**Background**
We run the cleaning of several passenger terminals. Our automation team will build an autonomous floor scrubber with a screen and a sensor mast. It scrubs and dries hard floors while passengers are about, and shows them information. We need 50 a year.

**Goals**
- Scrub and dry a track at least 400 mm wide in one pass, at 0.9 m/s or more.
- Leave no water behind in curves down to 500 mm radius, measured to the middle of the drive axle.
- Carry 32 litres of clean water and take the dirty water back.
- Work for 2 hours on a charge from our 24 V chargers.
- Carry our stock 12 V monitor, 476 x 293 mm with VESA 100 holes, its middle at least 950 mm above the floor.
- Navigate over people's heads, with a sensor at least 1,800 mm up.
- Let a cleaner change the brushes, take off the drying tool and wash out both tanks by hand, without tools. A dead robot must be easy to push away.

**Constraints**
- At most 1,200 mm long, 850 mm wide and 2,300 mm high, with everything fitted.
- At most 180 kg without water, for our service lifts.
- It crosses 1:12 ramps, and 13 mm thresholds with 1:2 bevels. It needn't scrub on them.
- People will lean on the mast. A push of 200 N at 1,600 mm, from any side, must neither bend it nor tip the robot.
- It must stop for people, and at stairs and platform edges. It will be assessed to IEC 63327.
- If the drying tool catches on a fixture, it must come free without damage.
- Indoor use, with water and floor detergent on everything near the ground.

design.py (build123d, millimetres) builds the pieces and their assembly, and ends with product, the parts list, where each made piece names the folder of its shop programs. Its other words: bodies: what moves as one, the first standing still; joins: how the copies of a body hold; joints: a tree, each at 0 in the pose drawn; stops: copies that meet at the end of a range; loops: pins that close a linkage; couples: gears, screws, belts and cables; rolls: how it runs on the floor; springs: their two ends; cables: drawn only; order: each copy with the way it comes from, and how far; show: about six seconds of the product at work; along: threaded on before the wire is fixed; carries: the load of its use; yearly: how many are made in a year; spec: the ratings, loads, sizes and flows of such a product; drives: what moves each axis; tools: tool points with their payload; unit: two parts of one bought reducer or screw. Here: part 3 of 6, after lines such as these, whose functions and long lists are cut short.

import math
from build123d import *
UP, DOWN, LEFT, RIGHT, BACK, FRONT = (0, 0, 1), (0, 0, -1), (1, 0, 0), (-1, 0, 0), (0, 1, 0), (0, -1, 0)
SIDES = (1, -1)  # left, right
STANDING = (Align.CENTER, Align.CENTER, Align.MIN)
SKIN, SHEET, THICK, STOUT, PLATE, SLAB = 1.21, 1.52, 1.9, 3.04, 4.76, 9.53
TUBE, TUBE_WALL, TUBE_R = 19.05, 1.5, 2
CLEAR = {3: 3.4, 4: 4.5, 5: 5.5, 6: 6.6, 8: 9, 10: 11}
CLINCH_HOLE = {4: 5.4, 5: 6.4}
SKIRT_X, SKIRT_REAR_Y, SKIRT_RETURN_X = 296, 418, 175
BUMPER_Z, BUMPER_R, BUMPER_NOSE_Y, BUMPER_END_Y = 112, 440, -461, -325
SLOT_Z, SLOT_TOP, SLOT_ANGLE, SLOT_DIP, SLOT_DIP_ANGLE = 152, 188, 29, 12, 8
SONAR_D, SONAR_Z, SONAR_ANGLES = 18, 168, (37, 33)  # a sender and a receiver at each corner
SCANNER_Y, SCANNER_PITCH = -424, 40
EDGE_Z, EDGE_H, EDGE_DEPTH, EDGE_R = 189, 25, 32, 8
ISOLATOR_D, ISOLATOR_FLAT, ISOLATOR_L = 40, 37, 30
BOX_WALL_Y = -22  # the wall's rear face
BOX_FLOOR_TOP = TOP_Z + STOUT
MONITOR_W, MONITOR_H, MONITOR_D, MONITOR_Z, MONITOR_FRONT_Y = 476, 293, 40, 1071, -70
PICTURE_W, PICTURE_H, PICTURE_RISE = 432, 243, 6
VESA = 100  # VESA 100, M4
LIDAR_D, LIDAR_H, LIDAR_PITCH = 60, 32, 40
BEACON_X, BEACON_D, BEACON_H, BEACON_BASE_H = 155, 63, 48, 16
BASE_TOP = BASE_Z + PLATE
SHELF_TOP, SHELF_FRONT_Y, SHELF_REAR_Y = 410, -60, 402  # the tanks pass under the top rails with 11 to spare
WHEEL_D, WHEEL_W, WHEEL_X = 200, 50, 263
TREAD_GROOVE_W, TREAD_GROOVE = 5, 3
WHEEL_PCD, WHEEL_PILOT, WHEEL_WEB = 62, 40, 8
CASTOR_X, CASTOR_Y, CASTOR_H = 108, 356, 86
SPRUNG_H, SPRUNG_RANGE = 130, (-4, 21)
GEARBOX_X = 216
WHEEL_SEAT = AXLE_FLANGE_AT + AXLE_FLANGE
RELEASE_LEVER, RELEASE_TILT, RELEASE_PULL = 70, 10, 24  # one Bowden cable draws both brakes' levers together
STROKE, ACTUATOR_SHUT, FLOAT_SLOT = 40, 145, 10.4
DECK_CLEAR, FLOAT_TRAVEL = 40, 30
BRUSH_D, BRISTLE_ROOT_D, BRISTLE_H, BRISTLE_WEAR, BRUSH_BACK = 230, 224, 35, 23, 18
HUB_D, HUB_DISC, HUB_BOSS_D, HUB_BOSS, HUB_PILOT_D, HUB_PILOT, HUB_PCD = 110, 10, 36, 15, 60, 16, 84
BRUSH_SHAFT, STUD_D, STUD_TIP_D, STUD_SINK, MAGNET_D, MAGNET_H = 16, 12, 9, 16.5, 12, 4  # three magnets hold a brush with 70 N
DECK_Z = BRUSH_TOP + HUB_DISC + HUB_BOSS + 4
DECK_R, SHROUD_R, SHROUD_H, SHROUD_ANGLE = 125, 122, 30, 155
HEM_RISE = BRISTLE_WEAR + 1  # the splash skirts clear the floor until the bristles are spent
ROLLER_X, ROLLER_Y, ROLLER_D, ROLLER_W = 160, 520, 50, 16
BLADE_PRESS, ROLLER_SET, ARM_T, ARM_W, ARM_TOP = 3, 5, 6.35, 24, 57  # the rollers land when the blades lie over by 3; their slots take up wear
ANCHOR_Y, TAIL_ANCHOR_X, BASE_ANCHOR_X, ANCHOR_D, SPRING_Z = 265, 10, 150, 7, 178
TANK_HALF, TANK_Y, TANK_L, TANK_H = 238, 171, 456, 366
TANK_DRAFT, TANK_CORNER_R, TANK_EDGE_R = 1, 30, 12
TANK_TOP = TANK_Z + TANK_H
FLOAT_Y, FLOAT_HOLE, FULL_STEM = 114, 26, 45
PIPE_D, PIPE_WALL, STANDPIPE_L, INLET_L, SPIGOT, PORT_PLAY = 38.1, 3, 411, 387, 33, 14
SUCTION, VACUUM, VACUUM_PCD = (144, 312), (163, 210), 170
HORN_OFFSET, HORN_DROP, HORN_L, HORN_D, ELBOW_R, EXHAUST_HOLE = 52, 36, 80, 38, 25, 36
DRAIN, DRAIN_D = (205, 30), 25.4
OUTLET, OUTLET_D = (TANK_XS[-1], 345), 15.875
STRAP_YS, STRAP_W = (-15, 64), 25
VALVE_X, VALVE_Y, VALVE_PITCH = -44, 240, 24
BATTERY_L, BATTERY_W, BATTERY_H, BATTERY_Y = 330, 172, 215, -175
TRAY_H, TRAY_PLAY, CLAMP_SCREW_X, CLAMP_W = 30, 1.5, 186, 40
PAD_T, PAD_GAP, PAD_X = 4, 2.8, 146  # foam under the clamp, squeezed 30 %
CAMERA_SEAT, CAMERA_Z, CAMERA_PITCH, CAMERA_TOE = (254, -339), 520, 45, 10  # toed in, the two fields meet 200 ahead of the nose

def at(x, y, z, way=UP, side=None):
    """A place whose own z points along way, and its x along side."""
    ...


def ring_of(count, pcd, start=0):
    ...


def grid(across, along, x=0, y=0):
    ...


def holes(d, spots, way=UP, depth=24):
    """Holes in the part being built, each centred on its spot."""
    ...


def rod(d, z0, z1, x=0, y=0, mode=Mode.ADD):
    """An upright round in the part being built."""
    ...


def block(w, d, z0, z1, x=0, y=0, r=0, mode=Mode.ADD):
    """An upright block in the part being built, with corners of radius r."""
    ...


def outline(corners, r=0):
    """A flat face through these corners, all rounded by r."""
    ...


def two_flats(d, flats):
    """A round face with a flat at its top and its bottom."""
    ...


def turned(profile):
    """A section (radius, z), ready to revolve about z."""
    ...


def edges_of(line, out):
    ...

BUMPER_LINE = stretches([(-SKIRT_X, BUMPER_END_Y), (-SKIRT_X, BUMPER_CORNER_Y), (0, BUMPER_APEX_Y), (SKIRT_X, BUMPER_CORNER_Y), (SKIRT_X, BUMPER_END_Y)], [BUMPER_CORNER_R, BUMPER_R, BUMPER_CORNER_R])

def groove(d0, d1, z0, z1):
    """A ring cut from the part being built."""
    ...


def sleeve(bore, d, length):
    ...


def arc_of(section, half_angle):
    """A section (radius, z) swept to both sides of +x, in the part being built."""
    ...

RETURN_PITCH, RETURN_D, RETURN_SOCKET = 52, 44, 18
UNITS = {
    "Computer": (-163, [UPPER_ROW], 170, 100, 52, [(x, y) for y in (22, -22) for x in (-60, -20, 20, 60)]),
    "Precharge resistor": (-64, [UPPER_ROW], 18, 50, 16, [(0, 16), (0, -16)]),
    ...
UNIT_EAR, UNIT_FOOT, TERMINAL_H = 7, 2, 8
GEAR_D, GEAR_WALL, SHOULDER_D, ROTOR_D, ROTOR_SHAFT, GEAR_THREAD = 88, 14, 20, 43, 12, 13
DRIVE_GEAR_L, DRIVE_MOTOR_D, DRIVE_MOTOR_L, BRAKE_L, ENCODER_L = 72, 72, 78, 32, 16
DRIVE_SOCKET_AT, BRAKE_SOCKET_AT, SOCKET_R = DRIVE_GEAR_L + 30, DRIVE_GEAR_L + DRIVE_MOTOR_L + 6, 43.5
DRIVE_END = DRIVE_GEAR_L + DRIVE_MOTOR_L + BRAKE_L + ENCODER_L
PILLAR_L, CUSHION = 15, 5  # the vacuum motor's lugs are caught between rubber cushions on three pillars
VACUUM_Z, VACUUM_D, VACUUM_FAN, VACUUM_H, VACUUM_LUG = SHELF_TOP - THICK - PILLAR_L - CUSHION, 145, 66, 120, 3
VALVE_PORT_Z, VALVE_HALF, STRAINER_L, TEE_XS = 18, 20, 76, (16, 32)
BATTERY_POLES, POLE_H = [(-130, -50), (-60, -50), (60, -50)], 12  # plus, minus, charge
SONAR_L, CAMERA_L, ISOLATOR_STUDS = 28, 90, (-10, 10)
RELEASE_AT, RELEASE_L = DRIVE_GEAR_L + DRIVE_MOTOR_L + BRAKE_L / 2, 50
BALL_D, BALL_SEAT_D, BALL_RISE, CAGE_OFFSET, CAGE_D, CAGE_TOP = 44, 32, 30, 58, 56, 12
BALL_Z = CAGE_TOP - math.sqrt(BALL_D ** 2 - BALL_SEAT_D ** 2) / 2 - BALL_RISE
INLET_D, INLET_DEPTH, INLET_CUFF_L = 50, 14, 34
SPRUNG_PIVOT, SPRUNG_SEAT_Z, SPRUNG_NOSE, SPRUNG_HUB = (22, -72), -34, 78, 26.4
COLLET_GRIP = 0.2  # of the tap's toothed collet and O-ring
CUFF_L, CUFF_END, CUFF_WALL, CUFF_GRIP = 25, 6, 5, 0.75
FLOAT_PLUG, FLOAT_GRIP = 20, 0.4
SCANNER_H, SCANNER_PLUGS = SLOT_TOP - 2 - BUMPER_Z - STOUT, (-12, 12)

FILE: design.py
def rotor(gear_l, motor_l, tail):
    """A rotor with the sun pinion on its shaft."""
    with BuildPart() as armature:
        rod(ROTOR_SHAFT, -gear_l - motor_l - tail, 20 - gear_l)
        rod(ROTOR_D, 8.2 - gear_l - motor_l, -gear_l - 8.2)
    return armature.part


def make_drive_brake():
    top = -DRIVE_GEAR_L - DRIVE_MOTOR_L
    with BuildPart() as brake:
        rod(76, top - BRAKE_L, top)
        groove(64, 80, top - 9, top - 5)  # friction disc
        with Locations(at(SOCKET_R - 7, 0, -BRAKE_SOCKET_AT, LEFT)):
            Cylinder(5, 14)  # keyed socket
        rod(ROTOR_SHAFT + 0.1, top - BRAKE_L, top, mode=Mode.SUBTRACT)
        holes(6.1, [(0, s * 38, -RELEASE_AT) for s in SIDES], BACK, 14)  # for the release lever's pins
    return brake.part


def make_brake_lever():
    """A stirrup over the brake; tilted about its pins, it lifts the armature off the disc."""
    with BuildPart() as lever:
        with BuildSketch():
            Circle(43)
            with Locations((-6, 0)):
                Rectangle(50, 100, align=(Align.MAX, Align.CENTER), mode=Mode.SUBTRACT)
            SlotArc(Edge.make_line((40, 0), (RELEASE_LEVER, 0)), 12)
            Circle(39.5, mode=Mode.SUBTRACT)
        extrude(amount=2.5, both=True)
        with Locations(*[at(0, s * 32, 0, (0, s, 0)) for s in SIDES]):
            Cylinder(3, 12, align=STANDING)
        holes(5.2, [(RELEASE_LEVER, 0)])
    return lever.part


def make_release_sleeve():
    with BuildPart() as sleeve:
        rod(24, 0, 4)
        rod(16, -RELEASE_L, 0)
        rod(8.1, 8 - RELEASE_L, 4, mode=Mode.SUBTRACT)
        rod(5.2, -RELEASE_L, 0, mode=Mode.SUBTRACT)
    return sleeve.part


def make_release_knob():
    with BuildPart() as knob:
        rod(40, 18, 30)
        fillet(knob.edges().filter_by(GeomType.CIRCLE), 4)
        rod(14, 4, 18)
        rod(8, 10 - RELEASE_L, 4)
    return knob.part


def make_drive_encoder():
    with BuildPart() as encoder:
        rod(50, -DRIVE_END, ENCODER_L - DRIVE_END)
        with Locations(at(SOCKET_R - 12, 0, ENCODER_L / 2 - DRIVE_END, LEFT)):
            Cylinder(6, 24)  # keyed socket
        rod(ROTOR_SHAFT + 0.1, 3 - DRIVE_END, ENCODER_L - DRIVE_END, mode=Mode.SUBTRACT)
    return encoder.part


def make_wheel_centre():
    near, far, web = WHEEL_X - WHEEL_W / 2 - GEARBOX_X, WHEEL_X + WHEEL_W / 2 - GEARBOX_X, WHEEL_SEAT + WHEEL_WEB
    r = WHEEL_PILOT / 2
    with BuildPart() as centre:
        revolve(turned([(0, web), (r, web), (r, WHEEL_SEAT), (72, WHEEL_SEAT), (76, near), (82, near), (82, far), (76, far), (70, web), (r + 3, web), (r, far - 3), (0, far - 2)]))
        holes(CLEAR[8], [(*p, web) for p in ring_of(4, WHEEL_PCD)])
    return centre.part


def make_tyre():
    with BuildPart() as tyre:
        with Locations((0, 0, WHEEL_X - GEARBOX_X)):
            Cylinder(WHEEL_D / 2, WHEEL_W)
            fillet(tyre.edges().filter_by(GeomType.CIRCLE), 7)
            Cylinder(82, WHEEL_W, mode=Mode.SUBTRACT)
        groove(WHEEL_D - 2 * TREAD_GROOVE, WHEEL_D + 2, WHEEL_X - GEARBOX_X - TREAD_GROOVE_W / 2, WHEEL_X - GEARBOX_X + TREAD_GROOVE_W / 2)
    return tyre.part


def make_brush_back():
    with BuildPart() as back:
        rod(BRUSH_D - 2, -BRUSH_BACK, 0)
        chamfer(back.edges().group_by(Axis.Z)[-1], 4)
        rod(HUB_PILOT_D + 0.5, -BRUSH_BACK, 0, mode=Mode.SUBTRACT)
        groove(136, 174, -7, 0)  # the water falls into this gutter
        holes(10, ring_of(6, 155), depth=3 * BRUSH_BACK)
        for x, y in ring_of(3, HUB_PCD):
            with Locations((x, y, 0)):
                Cone(STUD_D / 2, STUD_TIP_D / 2, HUB_DISC - 1, align=STANDING)
        chamfer(back.edges().group_by(Axis.Z)[-1], 1)
    return back.part


def make_hub_magnet():
    with BuildPart() as magnet:
        rod(MAGNET_D, 0, MAGNET_H)
    return magnet.part


def make_bristles():
    top = -BRUSH_BACK
    with BuildPart() as tufts:
        revolve(turned([(84, top), (BRISTLE_ROOT_D / 2, top), (BRUSH_D / 2, top - BRISTLE_H), (84, top - BRISTLE_H)]))
    return tufts.part


def make_splash_strip():
    r, edge, hem, nip = SHROUD_R, -SHROUD_H, DECK_CLEAR + HEM_RISE - DECK_Z, 0.6
    with BuildPart() as strip:
        arc_of([(r - SHEET - 1.5, edge + 10), (r - SHEET - 1.5, edge - 4), (r - 2, hem), (r + 1.5, hem), (r + 1.5, edge + 10), (r - nip, edge + 10), (r - nip, edge), (r - SHEET + nip, edge), (r - SHEET + nip, edge + 10)], SHROUD_ANGLE - 6)
    return strip.part


def make_nozzle():
    with BuildPart() as fitting:
        hexagon(14, 0, 8)
        rod(13, 8, 22)
        rod(10, -8, 0)
        rod(5, -8, 22, mode=Mode.SUBTRACT)
    return fitting.part


def spring_anchor(drop):
    with BuildPart() as anchor:
        hexagon(10, 0, 6)
        rod(ANCHOR_D, 6, drop + 4)
        rod(6, -PLATE, 0)
        groove(5, 8, drop - 1, drop + 1)
    return anchor.part


def make_vacuum_bush():
    with BuildPart() as bush:
        rod(18, -VACUUM_LUG - CUSHION, CUSHION)
        groove(12, 20, -VACUUM_LUG, 0)
        rod(6.4, -VACUUM_LUG - CUSHION, CUSHION, mode=Mode.SUBTRACT)
    return bush.part


def hose_cuff(d):
    """A rubber cuff, stretched over a pipe of this diameter that ends on z = 0; the hose leaves upward."""
    with BuildPart() as cuff:
        rod(d + 2 * (CUFF_WALL - CUFF_GRIP), -CUFF_L, CUFF_END)
        rod(d - 2 * CUFF_GRIP, -CUFF_L, 0, mode=Mode.SUBTRACT)
        rod(d - 2 * PIPE_WALL, 0, CUFF_END, mode=Mode.SUBTRACT)
    return cuff.part


def make_drain_clamp():
    d = DRAIN_D + 2 * (CUFF_WALL - CUFF_GRIP) - 1.4
    with BuildPart() as clamp:
        rod(d + 1.4, -17, -8)
        block(20, 9, -18, -7, y=d / 2 + 4.5, r=2)  # worm housing
        rod(d, -18, -7, mode=Mode.SUBTRACT)
    return clamp.part


def tube_plug(w, h):
    with BuildPart() as plug:
        block(w, h, 0, 3, r=TUBE_R)
        block(w - 5.4, h - 5.4, -11, 0, r=0.5)
        for k in range(4):
            block(w - 2 * TUBE_WALL, h - 2 * TUBE_WALL, 2.4 * k - 9.6, 2.4 * k - 8.7, r=TUBE_R - TUBE_WALL)  # ribs, as they lie in the tube
        block(w - 7.8, h - 7.8, -11, 0, r=0.5, mode=Mode.SUBTRACT)
    return plug.part


def make_battery_pad():
    with BuildPart() as pad:
        block(30, CLAMP_W, -PAD_T, 0)
    return pad.part


def make_vacuum_motor():
    horn = at(HORN_OFFSET, 0, -HORN_DROP, BACK)
    with BuildPart() as motor:
        rod(VACUUM_D, -VACUUM_FAN, 0)
        fillet(motor.edges().group_by(Axis.Z)[0], 10)
        rod(88, -VACUUM_H, -VACUUM_FAN)
        with Locations((0, 0, -VACUUM_LUG)):
            with PolarLocations(VACUUM_PCD / 2 - 6, 3, 90):
                Box(34, 22, VACUUM_LUG, align=STANDING)
        with Locations(horn):
            Cylinder(HORN_D / 2, HORN_L, align=STANDING)  # exhaust horn
        with Locations(at(-40, 0, 30 - VACUUM_H, LEFT)):
            Cylinder(8, 24)  # keyed socket
        holes(12, ring_of(3, VACUUM_PCD, 90))
        rod(INLET_D, -INLET_DEPTH, 0, mode=Mode.SUBTRACT)
        rod(34, -HORN_DROP, 0, mode=Mode.SUBTRACT)
        rod(VACUUM_D - 20, -HORN_DROP - 11, 11 - HORN_DROP, mode=Mode.SUBTRACT)  # the fan's chamber
        with Locations(horn):
            Cylinder(HORN_D / 2 - 3, HORN_L, align=STANDING, mode=Mode.SUBTRACT)
    return motor.part


def make_vacuum_cuff():  # its funnel finds the air pipe as the tank is lowered, and it grips 19 of it
    r, bore = INLET_D / 2, PIPE_D / 2 - CUFF_GRIP
    with BuildPart() as cuff:
        revolve(turned([(bore, 0), (r, 0), (r, INLET_CUFF_L), (r - 1.5, INLET_CUFF_L), (bore, INLET_CUFF_L - 8)]))
    return cuff.part


def make_exhaust_elbow():
    """From the horn's end, along y, down onto the base plate."""
    drop = VACUUM_Z - HORN_DROP - BASE_TOP
    with BuildPart() as elbow:
        with BuildLine(Plane.YZ) as path:
            FilletPolyline((-10, 0), (ELBOW_R, 0), (ELBOW_R, -drop), radius=ELBOW_R)
        with BuildSketch(Plane.XZ.offset(10)):
            Circle(HORN_D / 2 + 3)
            Circle(HORN_D / 2 - CUFF_GRIP, mode=Mode.SUBTRACT)
        sweep(path=path.line)
    return elbow.part


def make_return_bend():
    with BuildPart() as bend:
        with BuildLine(Plane.XZ) as path:
            Line((0, 0), (0, RETURN_SOCKET))
            ThreePointArc((0, RETURN_SOCKET), (-RETURN_PITCH / 2, RETURN_SOCKET + RETURN_PITCH / 2), (-RETURN_PITCH, RETURN_SOCKET))
            Line((-RETURN_PITCH, RETURN_SOCKET), (-RETURN_PITCH, 0))
        with BuildSketch():
            Circle(RETURN_D / 2)
            Circle(PIPE_D / 2 - CUFF_GRIP, mode=Mode.SUBTRACT)
        sweep(path=path.line)
    return bend.part


def make_intake_screen():
    """A head that plugs onto the air pipe; beside it hangs the cage, whose ball rises to a seat before water or foam gets there."""
    socket, floor = PIPE_D + 7, BALL_Z - BALL_D / 2
    with BuildPart() as screen:
        for wall, mode in ((0, Mode.ADD), (2, Mode.SUBTRACT)):
            with BuildSketch(Plane.XY.offset(CAGE_TOP + wall)):
                with Locations((-CAGE_OFFSET / 2, 0)):
                    SlotCenterToCenter(CAGE_OFFSET, socket - 2 * wall)
                with Locations((-CAGE_OFFSET, 0)):
                    Circle(CAGE_D / 2 - wall)
            extrude(amount=28 - 2 * wall, mode=mode)
        rod(socket, -22, CAGE_TOP)
        rod(PIPE_D - COLLET_GRIP, -22, 0, mode=Mode.SUBTRACT)
        rod(CAGE_D, floor - 3, CAGE_TOP, -CAGE_OFFSET)
        rod(CAGE_D - 6, floor, CAGE_TOP, -CAGE_OFFSET, mode=Mode.SUBTRACT)
        for x in (0, -CAGE_OFFSET):
            rod(BALL_SEAT_D, -1, CAGE_TOP + 3, x, mode=Mode.SUBTRACT)
        with Locations((-CAGE_OFFSET, 0, (floor + CAGE_TOP) / 2)):
            with PolarLocations(CAGE_D / 2, 4, 45):
                Box(16, 26, CAGE_TOP - floor - 8, mode=Mode.SUBTRACT)  # the demister mesh in these windows isn't drawn
    return screen.part


def make_float_ball():
    with BuildPart() as ball:
        Sphere(BALL_D / 2)
    return ball.part


def float_switch(stem):
    with BuildPart() as switch:
        rod(30, 2, 6)
        rod(12, 6, 6 + TERMINAL_H)
        rod(FLOAT_PLUG + 2 * FLOAT_GRIP, -9, 2)
        rod(FLOAT_PLUG + 2, -11, -9)  # barb
        rod(8, -stem, -11)
        rod(FLOAT_PLUG - 1, 4 - stem, 30 - stem)
    return switch.part


def make_float_seal():
    with BuildPart() as seal:
        rod(34, 0, 2)
        rod(FLOAT_HOLE + 2 * FLOAT_GRIP, -7, 0)
        rod(FLOAT_HOLE + 2, -9, -7)  # barb
        rod(FLOAT_PLUG, -9, 2, mode=Mode.SUBTRACT)
    return seal.part


def make_tank_strap():
    x, low, t = TANK_HALF, SHELF_TOP - THICK, 1.5
    with BuildPart() as strap:
        with BuildSketch(Plane.XZ) as loop:
            with Locations((0, (low + TANK_TOP) / 2)):
                Rectangle(2 * (x + t), TANK_TOP - low + 2 * t)
                Rectangle(2 * x, TANK_TOP - low, mode=Mode.SUBTRACT)
            fillet(loop.vertices().group_by(Axis.Y)[-1], TANK_EDGE_R + t)
            fillet([v for v in loop.vertices() if abs(v.Y - TANK_TOP) < 0.01 and abs(v.X) > x - 0.01], TANK_EDGE_R)
        extrude(amount=STRAP_W / 2, both=True)
        block(44, STRAP_W + 6, TANK_TOP + t, TANK_TOP + 12, x=-60, r=3)  # cam buckle
    return strap.part

def make_tap():
    with BuildPart() as tap:
        rod(26, -36, 15)
        rod(18, -54, -36)
        with Locations(at(0, 0, -18, BACK)):
            Cylinder(6, 22, align=STANDING)
        block(8, 6, -50, -10, y=24, r=1)  # lever
        rod(OUTLET_D - COLLET_GRIP, 0, 15, mode=Mode.SUBTRACT)
        rod(8, -54, 0, mode=Mode.SUBTRACT)
    return tap.part


def make_water_valve():
    with BuildPart() as valve:
        block(2 * VALVE_HALF, 32, 0, 32, r=3)
        rod(30, 32, 72)
        rod(12, 72, 72 + TERMINAL_H)
        holes(12, [(s * VALVE_HALF, 0, VALVE_PORT_Z) for s in SIDES], LEFT, 18)
        holes(5, [(0, 0, VALVE_PORT_Z)], LEFT, 2 * VALVE_HALF)
        holes(5, [(s * VALVE_PITCH / 2, 0) for s in SIDES], depth=20)
    return valve.part


def make_strainer():
    with BuildPart() as strainer:
        rod(12, -8, 0)
        hexagon(19, 0, 8)
        rod(30, 8, STRAINER_L - 16)
        rod(18, STRAINER_L - 16, STRAINER_L)
        rod(6, -8, STRAINER_L, mode=Mode.SUBTRACT)
    return strainer.part


def make_water_tee():
    with BuildPart() as tee:
        rod(12, -8, 0)
        hexagon(17, 0, 7)
        rod(14, 7, TEE_XS[1] + 8)
        with Locations(*[at(0, 0, z, LEFT) for z in TEE_XS]):
            Cylinder(6.5, 22, align=STANDING)
            Cylinder(2.5, 22, align=STANDING, mode=Mode.SUBTRACT)
        rod(6, -8, TEE_XS[1] + 4, mode=Mode.SUBTRACT)
    return tee.part


def make_drain_cap():
    with BuildPart() as cap:
        rod(24, -40, -8)
        rod(28, -8, 0)
        rod(38, 0, 22)
        chamfer(cap.edges().group_by(Axis.Z)[-1], 2)
    return cap.part


def make_battery():
    with BuildPart() as pack:
        block(BATTERY_L, BATTERY_W, 0, BATTERY_H, r=8)
        chamfer(pack.edges().group_by(Axis.Z)[0] + pack.edges().group_by(Axis.Z)[-1], 2)
        for x, y in BATTERY_POLES:
            rod(20, BATTERY_H, BATTERY_H + POLE_H, x, y)
    return pack.part


def unit(name, fins=0):
    """A cased unit on two ears, with its keyed sockets or covered studs on top."""
    _, _, w, h, d, terminals = UNITS[name]
    with BuildPart() as case:
        block(w, h, 0, d, r=3)
        block(min(w - 8, 30), h + 4 * UNIT_EAR, 0, UNIT_FOOT, r=3)
        for k in range(fins):
            for s in SIDES:
                block(8, h, 5 + 6 * k, 8 + 6 * k, x=s * w / 2, mode=Mode.SUBTRACT)
        for x, y in terminals:
            rod(14, d, d + TERMINAL_H, x, y)
        holes(CLEAR[4], [(0, s * (h / 2 + UNIT_EAR)) for s in SIDES])
    return case.part


def make_monitor():
    foot = BOX_FLOOR_TOP - MONITOR_Z
    back = MONITOR_FRONT_Y - BOX_WALL_Y + SHEET
    with BuildPart() as monitor:
        block(MONITOR_W, MONITOR_H, -MONITOR_D, 0, r=6)
        chamfer(monitor.edges().group_by(Axis.Z)[-1], 2)
        block(PICTURE_W + 3, PICTURE_H + 3, -4, 0, y=PICTURE_RISE, mode=Mode.SUBTRACT)
        block(VESA + 20, VESA + 20, back, -MONITOR_D, r=6)
        block(64, -foot - MONITOR_H / 2, -32, -12, y=(foot - MONITOR_H / 2) / 2)  # neck
        with BuildSketch(Plane.XZ.offset(-foot)):
            with Locations((0, 4)):
                Ellipse(120, 46)  # foot
        extrude(amount=-7)
        holes(4, [(*p, back) for p in grid(VESA, VESA)], depth=20)
    return monitor.part


def make_screen():
    with BuildPart() as screen:
        block(PICTURE_W, PICTURE_H, -4, -2, y=PICTURE_RISE)
    return screen.part


def make_beacon_base():
    with BuildPart() as base:
        rod(BEACON_D, 0, BEACON_BASE_H)
        rod(BEACON_D - 8, BEACON_BASE_H, BEACON_BASE_H + 6)  # the lens screws onto this rim
        rod(16, BEACON_BASE_H + 6, BEACON_H - 8)  # LED column
        rod(16, -14, 0)
    return base.part


def make_beacon_lens():
    with BuildPart() as lens:
        with Locations((0, 0, BEACON_BASE_H)):
            Cone(BEACON_D / 2 - 1, BEACON_D / 2 - 3, BEACON_H - BEACON_BASE_H, align=STANDING)
        fillet(lens.edges().group_by(Axis.Z)[-1], 8)
        rod(BEACON_D - 8, BEACON_BASE_H, BEACON_BASE_H + 6, mode=Mode.SUBTRACT)
        rod(BEACON_D - 14, BEACON_BASE_H, BEACON_H - 4, mode=Mode.SUBTRACT)
    return lens.part


def make_lidar():
    with BuildPart() as lidar:
        rod(LIDAR_D, 0, LIDAR_H)
        fillet(lidar.edges().group_by(Axis.Z)[-1], 3)
        groove(LIDAR_D - 2, LIDAR_D + 2, 14, 25)  # its window
        rod(12, -6, 0)
        holes(4, ring_of(2, LIDAR_PITCH), depth=16)
    return lidar.part


def make_scanner():
    waist = SLOT_Z - BUMPER_Z - STOUT - 6
    with BuildPart() as scanner:
        block(60, 56, 0, waist, r=6)
        with Locations((0, 0, waist)):
            Cone(27, 30, SCANNER_H - waist, align=STANDING)
        fillet(scanner.edges().group_by(Axis.Z)[-1], 3)
        with Locations(*[at(x, 28, 20, BACK) for x in SCANNER_PLUGS]):
            Cylinder(6, 2 * TERMINAL_H)
        holes(4, ring_of(2, SCANNER_PITCH), depth=16)
    return scanner.part


def make_depth_camera():
    with BuildPart() as camera:
        block(CAMERA_L, 25, 0, 25, r=8)
        with Locations(at(CAMERA_L / 2, 0, 12, LEFT)):
            Cylinder(4.5, 2 * TERMINAL_H)  # USB socket
        holes(9, [(x, 0, 25) for x in (-25, 0, 25)], depth=2)
        holes(3, ring_of(2, CAMERA_PITCH), depth=12)
    return camera.part


def barrel_sensor(length):
    with BuildPart() as sensor:
        rod(SONAR_D + 4, 0, 2)
        rod(SONAR_D, -length, 0)
    return sensor.part


def make_drop_sensor():
    with BuildPart() as sensor:
        rod(12, -STOUT - 2, 0)
        hexagon(17, 0, 4)
        rod(12, 4, 22)
    return sensor.part


def make_safety_edge():  # a hollow rubber profile, drawn solid
    with BuildPart() as edge:
        with BuildSketch(Plane.XZ.offset(-BUMPER_END_Y)) as profile:
            with Locations((-SKIRT_X, EDGE_Z)):
                Rectangle(EDGE_DEPTH, EDGE_H, align=(Align.MAX, Align.MIN))
            fillet(profile.vertices().group_by(Axis.X)[0], EDGE_R)
        sweep(path=Wire(edges_of(BUMPER_LINE, 0)))
    return edge.part


def make_charge_socket():
    with BuildPart() as socket:
        rod(30, 0, 8)
        rod(22, -30, 0)
        rod(18, 2, 8, mode=Mode.SUBTRACT)
    return socket.part


def make_isolator_body():
    with BuildPart() as body:
        rod(ISOLATOR_D + 12, 0, 6)
        chamfer(body.edges().group_by(Axis.Z)[-1], 2)
        extrude(two_flats(ISOLATOR_D, ISOLATOR_FLAT), ISOLATOR_L, DOWN)
        for x in ISOLATOR_STUDS:
            rod(14, -ISOLATOR_L - TERMINAL_H, -ISOLATOR_L, x)
        rod(12.1, -10, 6, mode=Mode.SUBTRACT)
        rod(18.1, -14.1, -9.9, mode=Mode.SUBTRACT)
    return body.part


def make_isolator_handle():
    with BuildPart() as handle:
        block(12, 48, 10, 28, r=5)
        rod(30, 6, 10)
        rod(12, -10, 6)
        rod(18, -14, -10)  # its cam, captive in the body
    return handle.part


def make_socket_cap():
    with BuildPart() as cap:
        rod(34, 2, 11)
        chamfer(cap.edges().group_by(Axis.Z)[-1], 1.5)
        rod(29, 2, 8, mode=Mode.SUBTRACT)
    return cap.part


def make_roller_stud():  # its collar bears on the arm, on z = 0
    with BuildPart() as stud:
        rod(8, -ARM_T - 11, 0)
        hexagon(15, 0, 4)
        rod(10, 4, ROLLER_W + 4.6)
        rod(16, ROLLER_W + 4.6, ROLLER_W + 7)
    return stud.part


def make_support_roller():
    with BuildPart() as roller:
        rod(ROLLER_D, 4.3, ROLLER_W + 4.3)
        fillet(roller.edges().filter_by(GeomType.CIRCLE), 4)
        rod(10.1, 0, ROLLER_D, mode=Mode.SUBTRACT)
    return roller.part


def grommet(hole, bore, panel):
    with BuildPart() as ring:
        rod(1.2 * hole, 0, 2)
        rod(hole, -panel, 0)
        rod(hole + 2, -panel - 2, -panel)  # as sold this lip is as wide as the other, and is folded through the hole
        rod(bore, -panel - 2, 2, mode=Mode.SUBTRACT)
    return ring.part


# ---------------------------------------------------------------- Standard parts

def hexagon(flats, z0, z1, mode=Mode.ADD):
    extrude(Pos(0, 0, z0) * outline(ring_of(6, flats / math.cos(math.pi / 6))), z1 - z0, UP, mode=mode)


def button_screw(d, length):  # ISO 7380
    head, high, key = {3: (5.7, 1.65, 2), 4: (7.6, 2.2, 2.5), 5: (9.5, 2.75, 3), 6: (10.5, 3.3, 4), 8: (14, 4.4, 5)}[d]
    with BuildPart() as screw:
        revolve(turned([(0, -length), (d / 2 - 0.4, -length), (d / 2, 0.4 - length), (d / 2, 0), (head / 2, 0), (head / 2, 0.2 * high), (0.4 * head, 0.65 * high), (0.65 * key, high), (0, high)]))
        hexagon(key, 0.35 * high, high, Mode.SUBTRACT)
    return screw.part


def cap_screw(d, length):  # ISO 4762
    head, key = {5: (8.5, 4), 6: (10, 5)}[d]
    with BuildPart() as screw:
        revolve(turned([(0, -length), (d / 2 - 0.6, -length), (d / 2, 0.6 - length), (d / 2, 0), (head / 2, 0), (head / 2, d - 0.5), (head / 2 - 0.5, d), (0, d)]))
        hexagon(key, 0.45 * d, d, Mode.SUBTRACT)
    return screw.part


def sunk_screw(d, length):  # ISO 10642
    with BuildPart() as screw:
        revolve(turned([(0, -length), (d / 2 - 0.5, -length), (d / 2, 0.5 - length), (d / 2, -0.62 * d), (1.12 * d, 0), (0, 0)]))
        hexagon(0.6 * d, -0.42 * d, 0, Mode.SUBTRACT)
    return screw.part


def set_screw(d, length):  # ISO 4026
    with BuildPart() as screw:
        rod(d, -length, 0)
        hexagon(d / 2, -2.3, 0, Mode.SUBTRACT)
    return screw.part


def nut(d, flats, high):
    with BuildPart() as ring:
        hexagon(flats, 0, high)
        rod(d, 0, high, mode=Mode.SUBTRACT)
    return ring.part


def collared(bore, d, length, collar_d, collar):
    """A bush, clinch nut or rivet nut: its collar stands on z = 0 and its body hangs below."""
    with BuildPart() as bush:
        rod(collar_d, 0, collar)
        rod(d, -length, 0)
        rod(bore, -length, collar, mode=Mode.SUBTRACT)
    return bush.part


def clinch_nut(d):
    return collared(d, CLINCH_HOLE[d], 0.9, *{4: (7.9, 2), 5: (8.7, 2)}[d])


def lock_nut():  # ISO 10511 M8
    with BuildPart() as ring:
        hexagon(13, 0, 6.8)
        rod(12, 6.8, 9.2)
        rod(8, 0, 9.2, mode=Mode.SUBTRACT)
    return ring.part


def open_ring(bore, d, t, gap):
    """A circlip or E-clip, open toward -x."""
    with BuildPart() as clip:
        add(sleeve(bore, d, t))
        block(d, gap, 0, t, x=-d / 2, mode=Mode.SUBTRACT)
    return clip.part


# ---------------------------------------------------------------- Catalogue units

LINEAR_ACTUATOR_RET = ACTUATOR_SHUT  # pin to pin, drawn in; with the stroke added when out
LINEAR_ACTUATOR_PIN = 10.2  # pin holes
LINEAR_ACTUATOR_LUG = 20  # rear eye's width and thickness
LINEAR_ACTUATOR_ROD = 20  # rod diameter, also the front eye's thickness
LINEAR_ACTUATOR_TUBE = 33  # tube diameter
LINEAR_ACTUATOR_MOTOR = 38  # motor diameter plus 4
LINEAR_ACTUATOR_OFF = 38  # tube's axis to motor's axis
LINEAR_ACTUATOR_CAN = 58  # motor length above the gearbox
LINEAR_ACTUATOR_GEAR = 30  # gearbox height


def make_linear_actuator_housing():
    low = LINEAR_ACTUATOR_LUG / 2 + 4  # gearbox's underside
    top = LINEAR_ACTUATOR_RET - LINEAR_ACTUATOR_ROD / 2 - LINEAR_ACTUATOR_PIN / 2 - 4
    with BuildPart() as housing:
        with BuildSketch(Plane.XY.offset(low)):
            with Locations((-LINEAR_ACTUATOR_OFF / 2, 0)):
                SlotCenterToCenter(LINEAR_ACTUATOR_OFF, LINEAR_ACTUATOR_MOTOR + 6)
        extrude(amount=LINEAR_ACTUATOR_GEAR)
        fillet(housing.edges().group_by(Axis.Z)[0] + housing.edges().group_by(Axis.Z)[-1], 2.5)
        with BuildSketch(Plane.XY.offset(low + LINEAR_ACTUATOR_GEAR * 0.6)):
            with Locations((-LINEAR_ACTUATOR_OFF / 2, 0)):
                SlotCenterToCenter(LINEAR_ACTUATOR_OFF, LINEAR_ACTUATOR_MOTOR + 7)
                SlotCenterToCenter(LINEAR_ACTUATOR_OFF, LINEAR_ACTUATOR_MOTOR + 5, mode=Mode.SUBTRACT)
        extrude(amount=0.6, mode=Mode.SUBTRACT)  # gearbox joint
        with Locations((0, 0, low / 2 + 1)):
            Box(LINEAR_ACTUATOR_LUG, LINEAR_ACTUATOR_LUG, low + 2)
        with Locations(Location((0, 0, 0), (90, 0, 0))):
            Cylinder(LINEAR_ACTUATOR_LUG / 2, LINEAR_ACTUATOR_LUG)
            Cylinder(LINEAR_ACTUATOR_PIN / 2, 2 * LINEAR_ACTUATOR_LUG, mode=Mode.SUBTRACT)
        with Locations((-LINEAR_ACTUATOR_OFF * 0.9, 0, low - 5)):
            Cylinder(5, 12)  # cable gland
            Cylinder(2.5, 30)  # cable, cut short
        with Locations((0, 0, (low + LINEAR_ACTUATOR_GEAR + top) / 2)):
            Cylinder(LINEAR_ACTUATOR_TUBE / 2, top - low - LINEAR_ACTUATOR_GEAR)
        with Locations((0, 0, top - 7)):
            Cylinder(LINEAR_ACTUATOR_TUBE / 2 + 1.5, 14)  # end cap with the wiper
        with Locations((0, 0, low + LINEAR_ACTUATOR_GEAR - 2)):
            Cylinder(LINEAR_ACTUATOR_ROD / 2 + 0.15, LINEAR_ACTUATOR_RET, align=(Align.CENTER, Align.CENTER, Align.MIN), mode=Mode.SUBTRACT)
    return housing.part


def make_linear_actuator_motor():
    with BuildPart() as motor:
        with Locations((-LINEAR_ACTUATOR_OFF, 0, LINEAR_ACTUATOR_LUG / 2 + 4 + LINEAR_ACTUATOR_GEAR)):
            Cylinder(LINEAR_ACTUATOR_MOTOR / 2 - 2, LINEAR_ACTUATOR_CAN, align=(Align.CENTER, Align.CENTER, Align.MIN))
            fillet(motor.edges().group_by(Axis.Z)[-1], 3)
    return motor.part


def make_linear_actuator_rod():
    with BuildPart() as rod:
        with Locations((0, 0, LINEAR_ACTUATOR_RET + LINEAR_ACTUATOR_ROD / 2)):
            Cylinder(LINEAR_ACTUATOR_ROD / 2, LINEAR_ACTUATOR_RET + LINEAR_ACTUATOR_ROD / 2 - LINEAR_ACTUATOR_LUG / 2 - 4 - LINEAR_ACTUATOR_GEAR, align=(Align.CENTER, Align.CENTER, Align.MAX))
        chamfer(rod.edges().group_by(Axis.Z)[-1], 2)
        with Locations(Location((0, 0, LINEAR_ACTUATOR_RET), (90, 0, 0))):
            Cylinder(LINEAR_ACTUATOR_PIN / 2, 2 * LINEAR_ACTUATOR_ROD, mode=Mode.SUBTRACT)
    return rod.part


SWIVEL_CASTOR_PLATE_D = 63  # wheel diameter
SWIVEL_CASTOR_PLATE_W = 32  # tread width
SWIVEL_CASTOR_PLATE_H = CASTOR_H  # total height, floor to plate top
SWIVEL_CASTOR_PLATE_PL = 77  # plate length
SWIVEL_CASTOR_PLATE_PW = 67  # plate width
SWIVEL_CASTOR_PLATE_PT = 2.5  # plate thickness
SWIVEL_CASTOR_PLATE_HX = 61.5  # bolt holes apart, along the plate's length
SWIVEL_CASTOR_PLATE_HY = 51.5  # bolt holes apart, along its width
SWIVEL_CASTOR_PLATE_HOLE = 8.2  # bolt hole
SWIVEL_CASTOR_PLATE_OFF = 24  # axle behind the swivel axis
SWIVEL_CASTOR_PLATE_HUB = 38  # hub length, between the fork's legs
SWIVEL_CASTOR_PLATE_AXLE = 8  # axle bolt
SWIVEL_CASTOR_PLATE_T = 2.5  # fork sheet thickness
SWIVEL_CASTOR_PLATE_RACE = 50  # diameter of the swivel bearing
SWIVEL_CASTOR_PLATE_RH = 9  # height of the swivel bearing


def make_swivel_castor_plate_plate():
    with BuildPart() as plate:
        with Locations((0, 0, -SWIVEL_CASTOR_PLATE_PT / 2)):
            Box(SWIVEL_CASTOR_PLATE_PL, SWIVEL_CASTOR_PLATE_PW, SWIVEL_CASTOR_PLATE_PT)
        fillet(plate.edges().filter_by(Axis.Z), 2.5 * SWIVEL_CASTOR_PLATE_PT)
        with GridLocations(SWIVEL_CASTOR_PLATE_HX, SWIVEL_CASTOR_PLATE_HY, 2, 2):
            Hole(SWIVEL_CASTOR_PLATE_HOLE / 2)
        with Locations((0, 0, -SWIVEL_CASTOR_PLATE_PT)):  # upper ball race
            Cone(0.36 * SWIVEL_CASTOR_PLATE_RACE, 0.46 * SWIVEL_CASTOR_PLATE_RACE, 0.45 * SWIVEL_CASTOR_PLATE_RH, rotation=(180, 0, 0), align=(Align.CENTER, Align.CENTER, Align.MIN))
        floor = SWIVEL_CASTOR_PLATE_PT + SWIVEL_CASTOR_PLATE_RH + SWIVEL_CASTOR_PLATE_T
        with Locations((0, 0, -floor / 2 - 0.2)):  # king pin, riveted under the fork
            Cylinder(SWIVEL_CASTOR_PLATE_AXLE / 2 + 1, floor + 0.4 - SWIVEL_CASTOR_PLATE_PT)
        with Locations((0, 0, -floor - 0.2)):
            Cone(0.8 * SWIVEL_CASTOR_PLATE_AXLE + 1, 0.6 * SWIVEL_CASTOR_PLATE_AXLE, 0.3 * SWIVEL_CASTOR_PLATE_AXLE, rotation=(180, 0, 0), align=(Align.CENTER, Align.CENTER, Align.MIN))
        Cylinder(0.8 * SWIVEL_CASTOR_PLATE_AXLE, SWIVEL_CASTOR_PLATE_PT, mode=Mode.SUBTRACT)  # the pin's head lies sunk in the plate
    return plate.part


def make_swivel_castor_plate_fork():
    top, axle = -SWIVEL_CASTOR_PLATE_PT - SWIVEL_CASTOR_PLATE_RH, SWIVEL_CASTOR_PLATE_D / 2 - SWIVEL_CASTOR_PLATE_H
    with BuildPart() as fork:
        with BuildSketch(Plane.YZ):  # bent sheet: a crown and two legs
            with Locations((0, top - SWIVEL_CASTOR_PLATE_H)):
                RectangleRounded(SWIVEL_CASTOR_PLATE_HUB + 2 * SWIVEL_CASTOR_PLATE_T, 2 * SWIVEL_CASTOR_PLATE_H, 2.5 * SWIVEL_CASTOR_PLATE_T)
                RectangleRounded(SWIVEL_CASTOR_PLATE_HUB, 2 * SWIVEL_CASTOR_PLATE_H - 2 * SWIVEL_CASTOR_PLATE_T, 1.5 * SWIVEL_CASTOR_PLATE_T, mode=Mode.SUBTRACT)
        extrude(amount=2 * SWIVEL_CASTOR_PLATE_D, both=True)
        with BuildSketch(Plane.XZ):  # outline from the side
            with Locations((-SWIVEL_CASTOR_PLATE_OFF, axle)):
                Circle(1.3 * SWIVEL_CASTOR_PLATE_AXLE)
            with Locations((0, top - SWIVEL_CASTOR_PLATE_RH / 2)):
                Rectangle(SWIVEL_CASTOR_PLATE_RACE, SWIVEL_CASTOR_PLATE_RH)
            make_hull()
        extrude(amount=SWIVEL_CASTOR_PLATE_D, both=True, mode=Mode.INTERSECT)
        with Locations((0, 0, top)):  # lower ball race
            Cone(SWIVEL_CASTOR_PLATE_RACE / 2, 0.46 * SWIVEL_CASTOR_PLATE_RACE, 0.5 * SWIVEL_CASTOR_PLATE_RH, align=(Align.CENTER, Align.CENTER, Align.MIN))
        with Locations((0, 0, top)):
            Cylinder(SWIVEL_CASTOR_PLATE_AXLE / 2 + 1.1, 3 * SWIVEL_CASTOR_PLATE_RH, mode=Mode.SUBTRACT)
        with Locations(Location((-SWIVEL_CASTOR_PLATE_OFF, 0, axle), (90, 0, 0))):
            Cylinder(SWIVEL_CASTOR_PLATE_AXLE / 2, SWIVEL_CASTOR_PLATE_HUB + 2 * SWIVEL_CASTOR_PLATE_T + 1.6 * SWIVEL_CASTOR_PLATE_AXLE)
        for side in (-1, 1):  # bolt head and nut
            with BuildSketch(Plane((-SWIVEL_CASTOR_PLATE_OFF, side * (SWIVEL_CASTOR_PLATE_HUB / 2 + SWIVEL_CASTOR_PLATE_T), axle), (1, 0, 0), (0, side, 0))):
                RegularPolygon(0.8 * SWIVEL_CASTOR_PLATE_AXLE, 6, major_radius=False)
            extrude(amount=0.65 * SWIVEL_CASTOR_PLATE_AXLE)
    return fork.part


def make_swivel_castor_plate_wheel():
    with BuildPart() as wheel:
        with Locations(Location((-SWIVEL_CASTOR_PLATE_OFF, 0, SWIVEL_CASTOR_PLATE_D / 2 - SWIVEL_CASTOR_PLATE_H), (90, 0, 0))):
            Cylinder(SWIVEL_CASTOR_PLATE_D / 2, SWIVEL_CASTOR_PLATE_W)
        fillet(wheel.edges().filter_by(GeomType.CIRCLE), 0.16 * SWIVEL_CASTOR_PLATE_W)
        for side in (-1, 1):
            with Locations(Location((-SWIVEL_CASTOR_PLATE_OFF, side * SWIVEL_CASTOR_PLATE_W / 2, SWIVEL_CASTOR_PLATE_D / 2 - SWIVEL_CASTOR_PLATE_H), (90, 0, 0))):
                Cylinder(0.38 * SWIVEL_CASTOR_PLATE_D, 0.06 * SWIVEL_CASTOR_PLATE_W, mode=Mode.SUBTRACT)  # the rim lies in from the tread
                Cylinder(0.33 * SWIVEL_CASTOR_PLATE_D, 0.6 * SWIVEL_CASTOR_PLATE_W, mode=Mode.SUBTRACT)
        with Locations(Location((-SWIVEL_CASTOR_PLATE_OFF, 0, SWIVEL_CASTOR_PLATE_D / 2 - SWIVEL_CASTOR_PLATE_H), (90, 0, 0))):
            Cylinder(0.9 * SWIVEL_CASTOR_PLATE_AXLE + 2, SWIVEL_CASTOR_PLATE_HUB - 0.4)
            Cylinder(SWIVEL_CASTOR_PLATE_AXLE / 2 + 0.1, 2 * SWIVEL_CASTOR_PLATE_HUB, mode=Mode.SUBTRACT)
    return wheel.part


# The sprung castor has the same plate. Its wheel trails on an arm, whose horn presses a spring against the fork's nose.
SPRUNG_D, SPRUNG_W, SPRUNG_TRAIL, SPRUNG_FORK = 75, 25, 30, 32
SPRUNG_AXLE = (-SPRUNG_TRAIL, SPRUNG_D / 2 - SPRUNG_H)
SPRUNG_SPRING_XS = (SPRUNG_PIVOT[0] + SWIVEL_CASTOR_PLATE_T, SPRUNG_NOSE - SWIVEL_CASTOR_PLATE_T)


def make_front_castor_fork():
    t, top, (x, z) = SWIVEL_CASTOR_PLATE_T, -SWIVEL_CASTOR_PLATE_PT - SWIVEL_CASTOR_PLATE_RH, SPRUNG_PIVOT
    r, nose = SWIVEL_CASTOR_PLATE_RACE / 2, SPRUNG_SEAT_Z - 14
    with BuildPart() as fork:
        with BuildSketch(Plane.XZ) as side:
            add(outline([(-r, top), (-r, top - 9), (x - 11, z - 10), (x + 11, z - 10), (x + 20, nose), (SPRUNG_NOSE, nose), (SPRUNG_NOSE, top)]))
            fillet(side.vertices().group_by(Axis.Y)[0], 8)
        extrude(amount=SPRUNG_FORK / 2 + t, both=True)
        block(2 * (SPRUNG_NOSE - t), SPRUNG_FORK, -SPRUNG_H, top - t, mode=Mode.SUBTRACT)
        with Locations((0, 0, top)):  # lower ball race
            Cone(r, 0.92 * r, SWIVEL_CASTOR_PLATE_RH / 2, align=STANDING)
        rod(SWIVEL_CASTOR_PLATE_AXLE + 2.2, top - 2 * t, 0, mode=Mode.SUBTRACT)
        with Locations(at(x, 0, z, BACK)):
            Cylinder(SWIVEL_CASTOR_PLATE_AXLE / 2, SPRUNG_FORK + 4 * t)  # the arm's pivot
    return fork.part


def make_front_castor_arm():
    t, (x, z) = SWIVEL_CASTOR_PLATE_T, SPRUNG_PIVOT
    with BuildPart() as arm:
        with BuildSketch(Plane.XZ):
            SlotArc(Edge.make_line(SPRUNG_AXLE, SPRUNG_PIVOT), 20)
            add(outline([(x - 26, z - 8), (x + t, z), (x + t, SPRUNG_SEAT_Z + 12), (x - 4, SPRUNG_SEAT_Z + 12)]))
        extrude(amount=SPRUNG_HUB / 2 + t, both=True)
        block(SPRUNG_H, SPRUNG_HUB, -SPRUNG_H, 0, mode=Mode.SUBTRACT)
        block(t, SPRUNG_HUB, SPRUNG_SEAT_Z - 12, SPRUNG_SEAT_Z + 12, x + t / 2)  # the spring's seat
        holes(SWIVEL_CASTOR_PLATE_AXLE + 0.1, [(x, 0, z)], BACK, 2 * SPRUNG_HUB)
        with Locations(at(SPRUNG_AXLE[0], 0, SPRUNG_AXLE[1], BACK)):
            Cylinder(SWIVEL_CASTOR_PLATE_AXLE / 2, SPRUNG_HUB + 4 * t)
    return arm.part


def make_front_castor_wheel():
    with BuildPart() as wheel:
        with Locations(at(SPRUNG_AXLE[0], 0, SPRUNG_AXLE[1], BACK)):
            Cylinder(SPRUNG_D / 2, SPRUNG_W)
            fillet(wheel.edges().filter_by(GeomType.CIRCLE), 4)
            with Locations(*[(0, 0, s * SPRUNG_W / 2) for s in SIDES]):
                Cylinder(25, 12, mode=Mode.SUBTRACT)  # the rim lies in from the tread
            Cylinder(9, SPRUNG_HUB - 0.4)
            Cylinder(SWIVEL_CASTOR_PLATE_AXLE / 2 + 0.1, SPRUNG_HUB, mode=Mode.SUBTRACT)
    return wheel.part


def make_front_castor_spring():  # wire 3.5, 8 coils, free length 64, 21 N/mm; drawn as its envelope
    return sleeve(17, 24, SPRUNG_SPRING_XS[1] - SPRUNG_SPRING_XS[0])


TORQUE_HINGE_L = 50  # length along the pin
TORQUE_HINGE_W = 50  # width, open flat
TORQUE_HINGE_T = 6  # leaf thickness
TORQUE_HINGE_K = 13  # barrel diameter
TORQUE_HINGE_PIN = 6  # pin diameter
TORQUE_HINGE_HAND = 1  # 1 left: the fixed leaf at the left, seen from the front with the longer barrel at the bottom; -1 right
TORQUE_HINGE_SPLIT = 31.0  # length of the fixed leaf's barrel
TORQUE_HINGE_PX = 30  # screw pitch across the pin
TORQUE_HINGE_PY = 30  # screw pitch along the pin
TORQUE_HINGE_HOLE = 5.3  # screw hole
TORQUE_HINGE_SINK = 10.6  # countersink diameter


def torque_hinge_helper(side, low, high):
    """A leaf whose barrel reaches from low to high along the pin."""
    inner = TORQUE_HINGE_K / 2 + 0.3
    with BuildPart() as leaf:
        with Locations((side * (TORQUE_HINGE_W / 2 + inner) / 2, 0, TORQUE_HINGE_T / 2)):
            Box(TORQUE_HINGE_W / 2 - inner, TORQUE_HINGE_L, TORQUE_HINGE_T)
        fillet(leaf.edges().filter_by(Axis.Z).sort_by(lambda e: side * e.center().X)[-2:], 3)
        chamfer(leaf.faces().sort_by(Axis.Z)[-1].edges().sort_by(lambda e: side * e.center().X)[1:], 0.6)
        with Locations((side * (inner + 0.1) / 2, (low + high) / 2, TORQUE_HINGE_T / 2)):
            Box(inner + 0.1, high - low, TORQUE_HINGE_T)
        with Locations(Location((0, (low + high) / 2, TORQUE_HINGE_K / 2), (90, 0, 0))):
            Cylinder(TORQUE_HINGE_K / 2, high - low)
            Cylinder(TORQUE_HINGE_PIN / 2 + 0.02, high - low, mode=Mode.SUBTRACT)
        with Locations((side * TORQUE_HINGE_PX / 2, -TORQUE_HINGE_PY / 2, TORQUE_HINGE_T), (side * TORQUE_HINGE_PX / 2, TORQUE_HINGE_PY / 2, TORQUE_HINGE_T)):
            CounterSinkHole(TORQUE_HINGE_HOLE / 2, TORQUE_HINGE_SINK / 2, counter_sink_angle=90)
    return leaf.part


def make_torque_hinge_fixed_leaf():
    return torque_hinge_helper(-TORQUE_HINGE_HAND, -TORQUE_HINGE_L / 2, TORQUE_HINGE_SPLIT - TORQUE_HINGE_L / 2)


def make_torque_hinge_moving_leaf():
    return torque_hinge_helper(TORQUE_HINGE_HAND, TORQUE_HINGE_SPLIT - TORQUE_HINGE_L / 2 + 0.2, TORQUE_HINGE_L / 2)


def make_torque_hinge_pin():
    with BuildPart() as pin:
        with Locations(Location((0, 0, TORQUE_HINGE_K / 2), (90, 0, 0))):
            Cylinder(TORQUE_HINGE_PIN / 2, TORQUE_HINGE_L - 1)  # held in the fixed leaf; the moving one rubs on it
    return pin.part


CAM_LOCK_D = 19  # barrel's thread
CAM_LOCK_FLAT = 16  # barrel across its two flats
CAM_LOCK_L = 16  # barrel length under the head
CAM_LOCK_HEAD = 23  # head diameter
CAM_LOCK_HEADH = 2.5  # head height
CAM_LOCK_PLUG = 13  # plug diameter
CAM_LOCK_AF = 22  # nut across flats
CAM_LOCK_NUT = 3  # nut thickness
CAM_LOCK_DOOR = 2  # door thickness that the nut is drawn for
CAM_LOCK_CAM = 35  # cam length from the plug's axis
CAM_LOCK_CAMW = 16  # cam width
CAM_LOCK_CAMT = 2  # cam thickness
CAM_LOCK_OFFSET = 0  # cam's tip stands back from its root by; turned over, it stands forward
CAM_LOCK_SCREW = 8  # cam screw's head, across flats
CAM_LOCK_KEYW = 7.5  # key blade width
CAM_LOCK_KEYL = 16  # key blade length in the plug


def make_cam_lock_barrel():
    with BuildPart() as barrel:
        Cylinder(CAM_LOCK_D / 2, CAM_LOCK_L, align=(Align.CENTER, Align.CENTER, Align.MAX))
        Box(CAM_LOCK_D, CAM_LOCK_FLAT, 2 * CAM_LOCK_L, mode=Mode.INTERSECT)
        Cylinder(CAM_LOCK_HEAD / 2, CAM_LOCK_HEADH, align=(Align.CENTER, Align.CENTER, Align.MIN))
        chamfer(barrel.edges().group_by(Axis.Z)[-1], 0.4 * CAM_LOCK_HEADH)
        Cylinder(CAM_LOCK_PLUG / 2 + 0.05, 3 * CAM_LOCK_L, mode=Mode.SUBTRACT)
    return barrel.part


def make_cam_lock_plug():
    root = -CAM_LOCK_L - 0.2  # the cam's near side
    with BuildPart() as plug:
        with Locations((0, 0, CAM_LOCK_HEADH)):
            Cylinder(CAM_LOCK_PLUG / 2, CAM_LOCK_HEADH + CAM_LOCK_L + 0.2, align=(Align.CENTER, Align.CENTER, Align.MAX))
            Box(2.3, CAM_LOCK_KEYW + 0.3, 2 * CAM_LOCK_KEYL + 1, mode=Mode.SUBTRACT)  # keyway
        with BuildSketch(Plane.XY.offset(root - CAM_LOCK_CAMT)):
            Circle(CAM_LOCK_CAMW / 2)
            Rectangle(CAM_LOCK_CAMW / 2 + 4, CAM_LOCK_CAMW, align=(Align.MIN, Align.CENTER))
        extrude(amount=CAM_LOCK_CAMT)
        with Locations((CAM_LOCK_CAMW / 2 + 2, 0, root)):  # the step of an offset cam
            Box(CAM_LOCK_CAMT, CAM_LOCK_CAMW, CAM_LOCK_OFFSET + CAM_LOCK_CAMT, align=(Align.MIN, Align.CENTER, Align.MAX))
        with Locations((CAM_LOCK_CAMW / 2 + 2, 0, root - CAM_LOCK_OFFSET)):
            Box(CAM_LOCK_CAM - CAM_LOCK_CAMW / 2 - 2, CAM_LOCK_CAMW, CAM_LOCK_CAMT, align=(Align.MIN, Align.CENTER, Align.MAX))
        fillet(plug.edges().filter_by(Axis.Z).group_by(Axis.X)[-1], 3)
        with BuildSketch(Plane.XY.offset(root - 5.5)):
            RegularPolygon(CAM_LOCK_SCREW / 2, 6, major_radius=False)
        extrude(amount=5.5 - CAM_LOCK_CAMT)  # the cam's screw
    return plug.part


def make_cam_lock_nut():
    with BuildPart() as nut:
        with BuildSketch(Plane.XY.offset(-CAM_LOCK_DOOR - CAM_LOCK_NUT)):
            RegularPolygon(CAM_LOCK_AF / 2, 6, major_radius=False)
            Circle(CAM_LOCK_D / 2 + 0.05, mode=Mode.SUBTRACT)
        extrude(amount=CAM_LOCK_NUT)
    return nut.part


KEY_SELECTOR_SWITCH_BEZEL = 30  # bezel diameter
KEY_SELECTOR_SWITCH_RIM = 9  # bezel height above the panel
KEY_SELECTOR_SWITCH_FACE = 19  # diameter of the turning part in the bezel
KEY_SELECTOR_SWITCH_TALL = 42  # highest point above the panel
KEY_SELECTOR_SWITCH_DRAWN = 45
KEY_SELECTOR_SWITCH_PANEL = 2  # panel thickness that the nut is drawn for
KEY_SELECTOR_SWITCH_BLOCKS = 2  # contact blocks, side by side
KEY_SELECTOR_SWITCH_DEPTH = 45  # depth behind the panel's front, without wires


def make_key_selector_switch_head():
    with BuildPart() as head:
        with Locations((0, 0, KEY_SELECTOR_SWITCH_RIM / 2)):
            Cylinder(KEY_SELECTOR_SWITCH_BEZEL / 2, KEY_SELECTOR_SWITCH_RIM)
        chamfer(head.edges().group_by(Axis.Z)[-1], 1.5)
        with Locations((0, 0, -8)):
            Cylinder(11, 16)  # M22 barrel through the panel
        with Locations((0, 11.5, -0.4 * KEY_SELECTOR_SWITCH_PANEL)):
            Box(3, 2.4, 0.8 * KEY_SELECTOR_SWITCH_PANEL)  # lug that sits in the hole's notch
        with Locations((0, 0, KEY_SELECTOR_SWITCH_RIM / 2 + 1)):
            Cylinder(KEY_SELECTOR_SWITCH_FACE / 2 + 0.15, KEY_SELECTOR_SWITCH_RIM - 2, mode=Mode.SUBTRACT)  # pocket for the turning part
        with Locations((0, 0, -9)):
            Cylinder(8, 14, mode=Mode.SUBTRACT)
    return head.part


def make_key_selector_switch_nut():
    with BuildPart() as nut:
        with Locations((0, 0, -KEY_SELECTOR_SWITCH_PANEL - 2.5)):
            Cylinder(14.3, 5)
            Cylinder(11, 5, mode=Mode.SUBTRACT)
            with PolarLocations(14.6, 12):
                Cylinder(1.2, 5, mode=Mode.SUBTRACT)  # grips for the ring spanner
    return nut.part


def make_key_selector_switch_lock():
    with BuildPart() as lock:
        with Locations((0, 0, KEY_SELECTOR_SWITCH_RIM / 2 + 1.75)):
            Cylinder(KEY_SELECTOR_SWITCH_FACE / 2, KEY_SELECTOR_SWITCH_RIM - 0.5)
        chamfer(lock.edges().group_by(Axis.Z)[-1], 0.6)
        with Locations((0, 0, (KEY_SELECTOR_SWITCH_RIM + KEY_SELECTOR_SWITCH_TALL) / 2 - 6)):
            Box(2, 8, KEY_SELECTOR_SWITCH_TALL - KEY_SELECTOR_SWITCH_RIM - 12)  # the key's blade
        with BuildSketch(Plane.YZ):
            with Locations((0, KEY_SELECTOR_SWITCH_TALL - 10)):
                RectangleRounded(24, 20, 7)
            with Locations((0, KEY_SELECTOR_SWITCH_TALL - 5)):
                Circle(2.5, mode=Mode.SUBTRACT)  # for a key ring
        extrude(amount=1, both=True)
    return lock.part.rotate(Axis.Z, KEY_SELECTOR_SWITCH_DRAWN)


def make_key_selector_switch_contacts():
    deep = KEY_SELECTOR_SWITCH_DEPTH - 20
    with BuildPart() as block:
        with Locations((0, 0, -16)):
            Box(30, 34, 8)  # carrier, clamped on the barrel
        with Locations((0, 0, -14)):
            Cylinder(11.05, 4, mode=Mode.SUBTRACT)
        with Locations((0, 0, -20 - deep / 2)):
            with GridLocations(20, 1, KEY_SELECTOR_SWITCH_BLOCKS, 1):
                Box(9.8, 40, deep)
        with Locations((0, 0, -KEY_SELECTOR_SWITCH_DEPTH)):
            with GridLocations(20, 30, KEY_SELECTOR_SWITCH_BLOCKS, 2):
                Cylinder(3.3, 8, mode=Mode.SUBTRACT)
        with Locations((0, 0, -KEY_SELECTOR_SWITCH_DEPTH + 3)):
            with GridLocations(20, 30, KEY_SELECTOR_SWITCH_BLOCKS, 2):
                Cylinder(2.9, 2)  # terminal screws
                with Locations((0, 0, -1)):
                    Box(5, 0.8, 1.2, mode=Mode.SUBTRACT)
        with Locations((0, 0, -KEY_SELECTOR_SWITCH_DEPTH + 8)):
            with GridLocations(20, 40, KEY_SELECTOR_SWITCH_BLOCKS, 2):
                Box(5, 8, 4, mode=Mode.SUBTRACT)  # wire entries
    return block.part


EMERGENCY_STOP_D = 16  # threaded body in the hole
EMERGENCY_STOP_COLLAR = 20  # collar diameter
EMERGENCY_STOP_COLLAR_H = 5  # collar height
EMERGENCY_STOP_HEAD = 30  # mushroom head diameter
EMERGENCY_STOP_HEAD_H = 14  # head height
EMERGENCY_STOP_RISE = 27  # head's top above the panel, without a key
EMERGENCY_STOP_TRAVEL = 4  # travel to the latch
EMERGENCY_STOP_KEY_D = 0  # lock barrel in the head, 0 for twist release
EMERGENCY_STOP_PANEL = 2  # panel thickness that it is drawn for
EMERGENCY_STOP_MAX_PANEL = 3.5  # thickest panel
EMERGENCY_STOP_NUT = 20  # fixing ring diameter
EMERGENCY_STOP_NUT_H = 4  # fixing ring height
EMERGENCY_STOP_DEEP = 28  # depth behind the panel's front, without solder tabs
EMERGENCY_STOP_BLOCK_W = 8.8  # width of one contact block
EMERGENCY_STOP_BLOCK_L = 17.8  # length of the contact blocks
EMERGENCY_STOP_BLOCKS = 2  # contact blocks side by side
EMERGENCY_STOP_SCREW = 0  # head of a terminal screw, turned from behind (0: solder tabs)
EMERGENCY_STOP_TERM_W = 2.8  # solder tab's width (0: screw terminals)
EMERGENCY_STOP_TERM_T = 0.5  # solder tab's thickness
EMERGENCY_STOP_TERM_L = 6  # solder tab's length
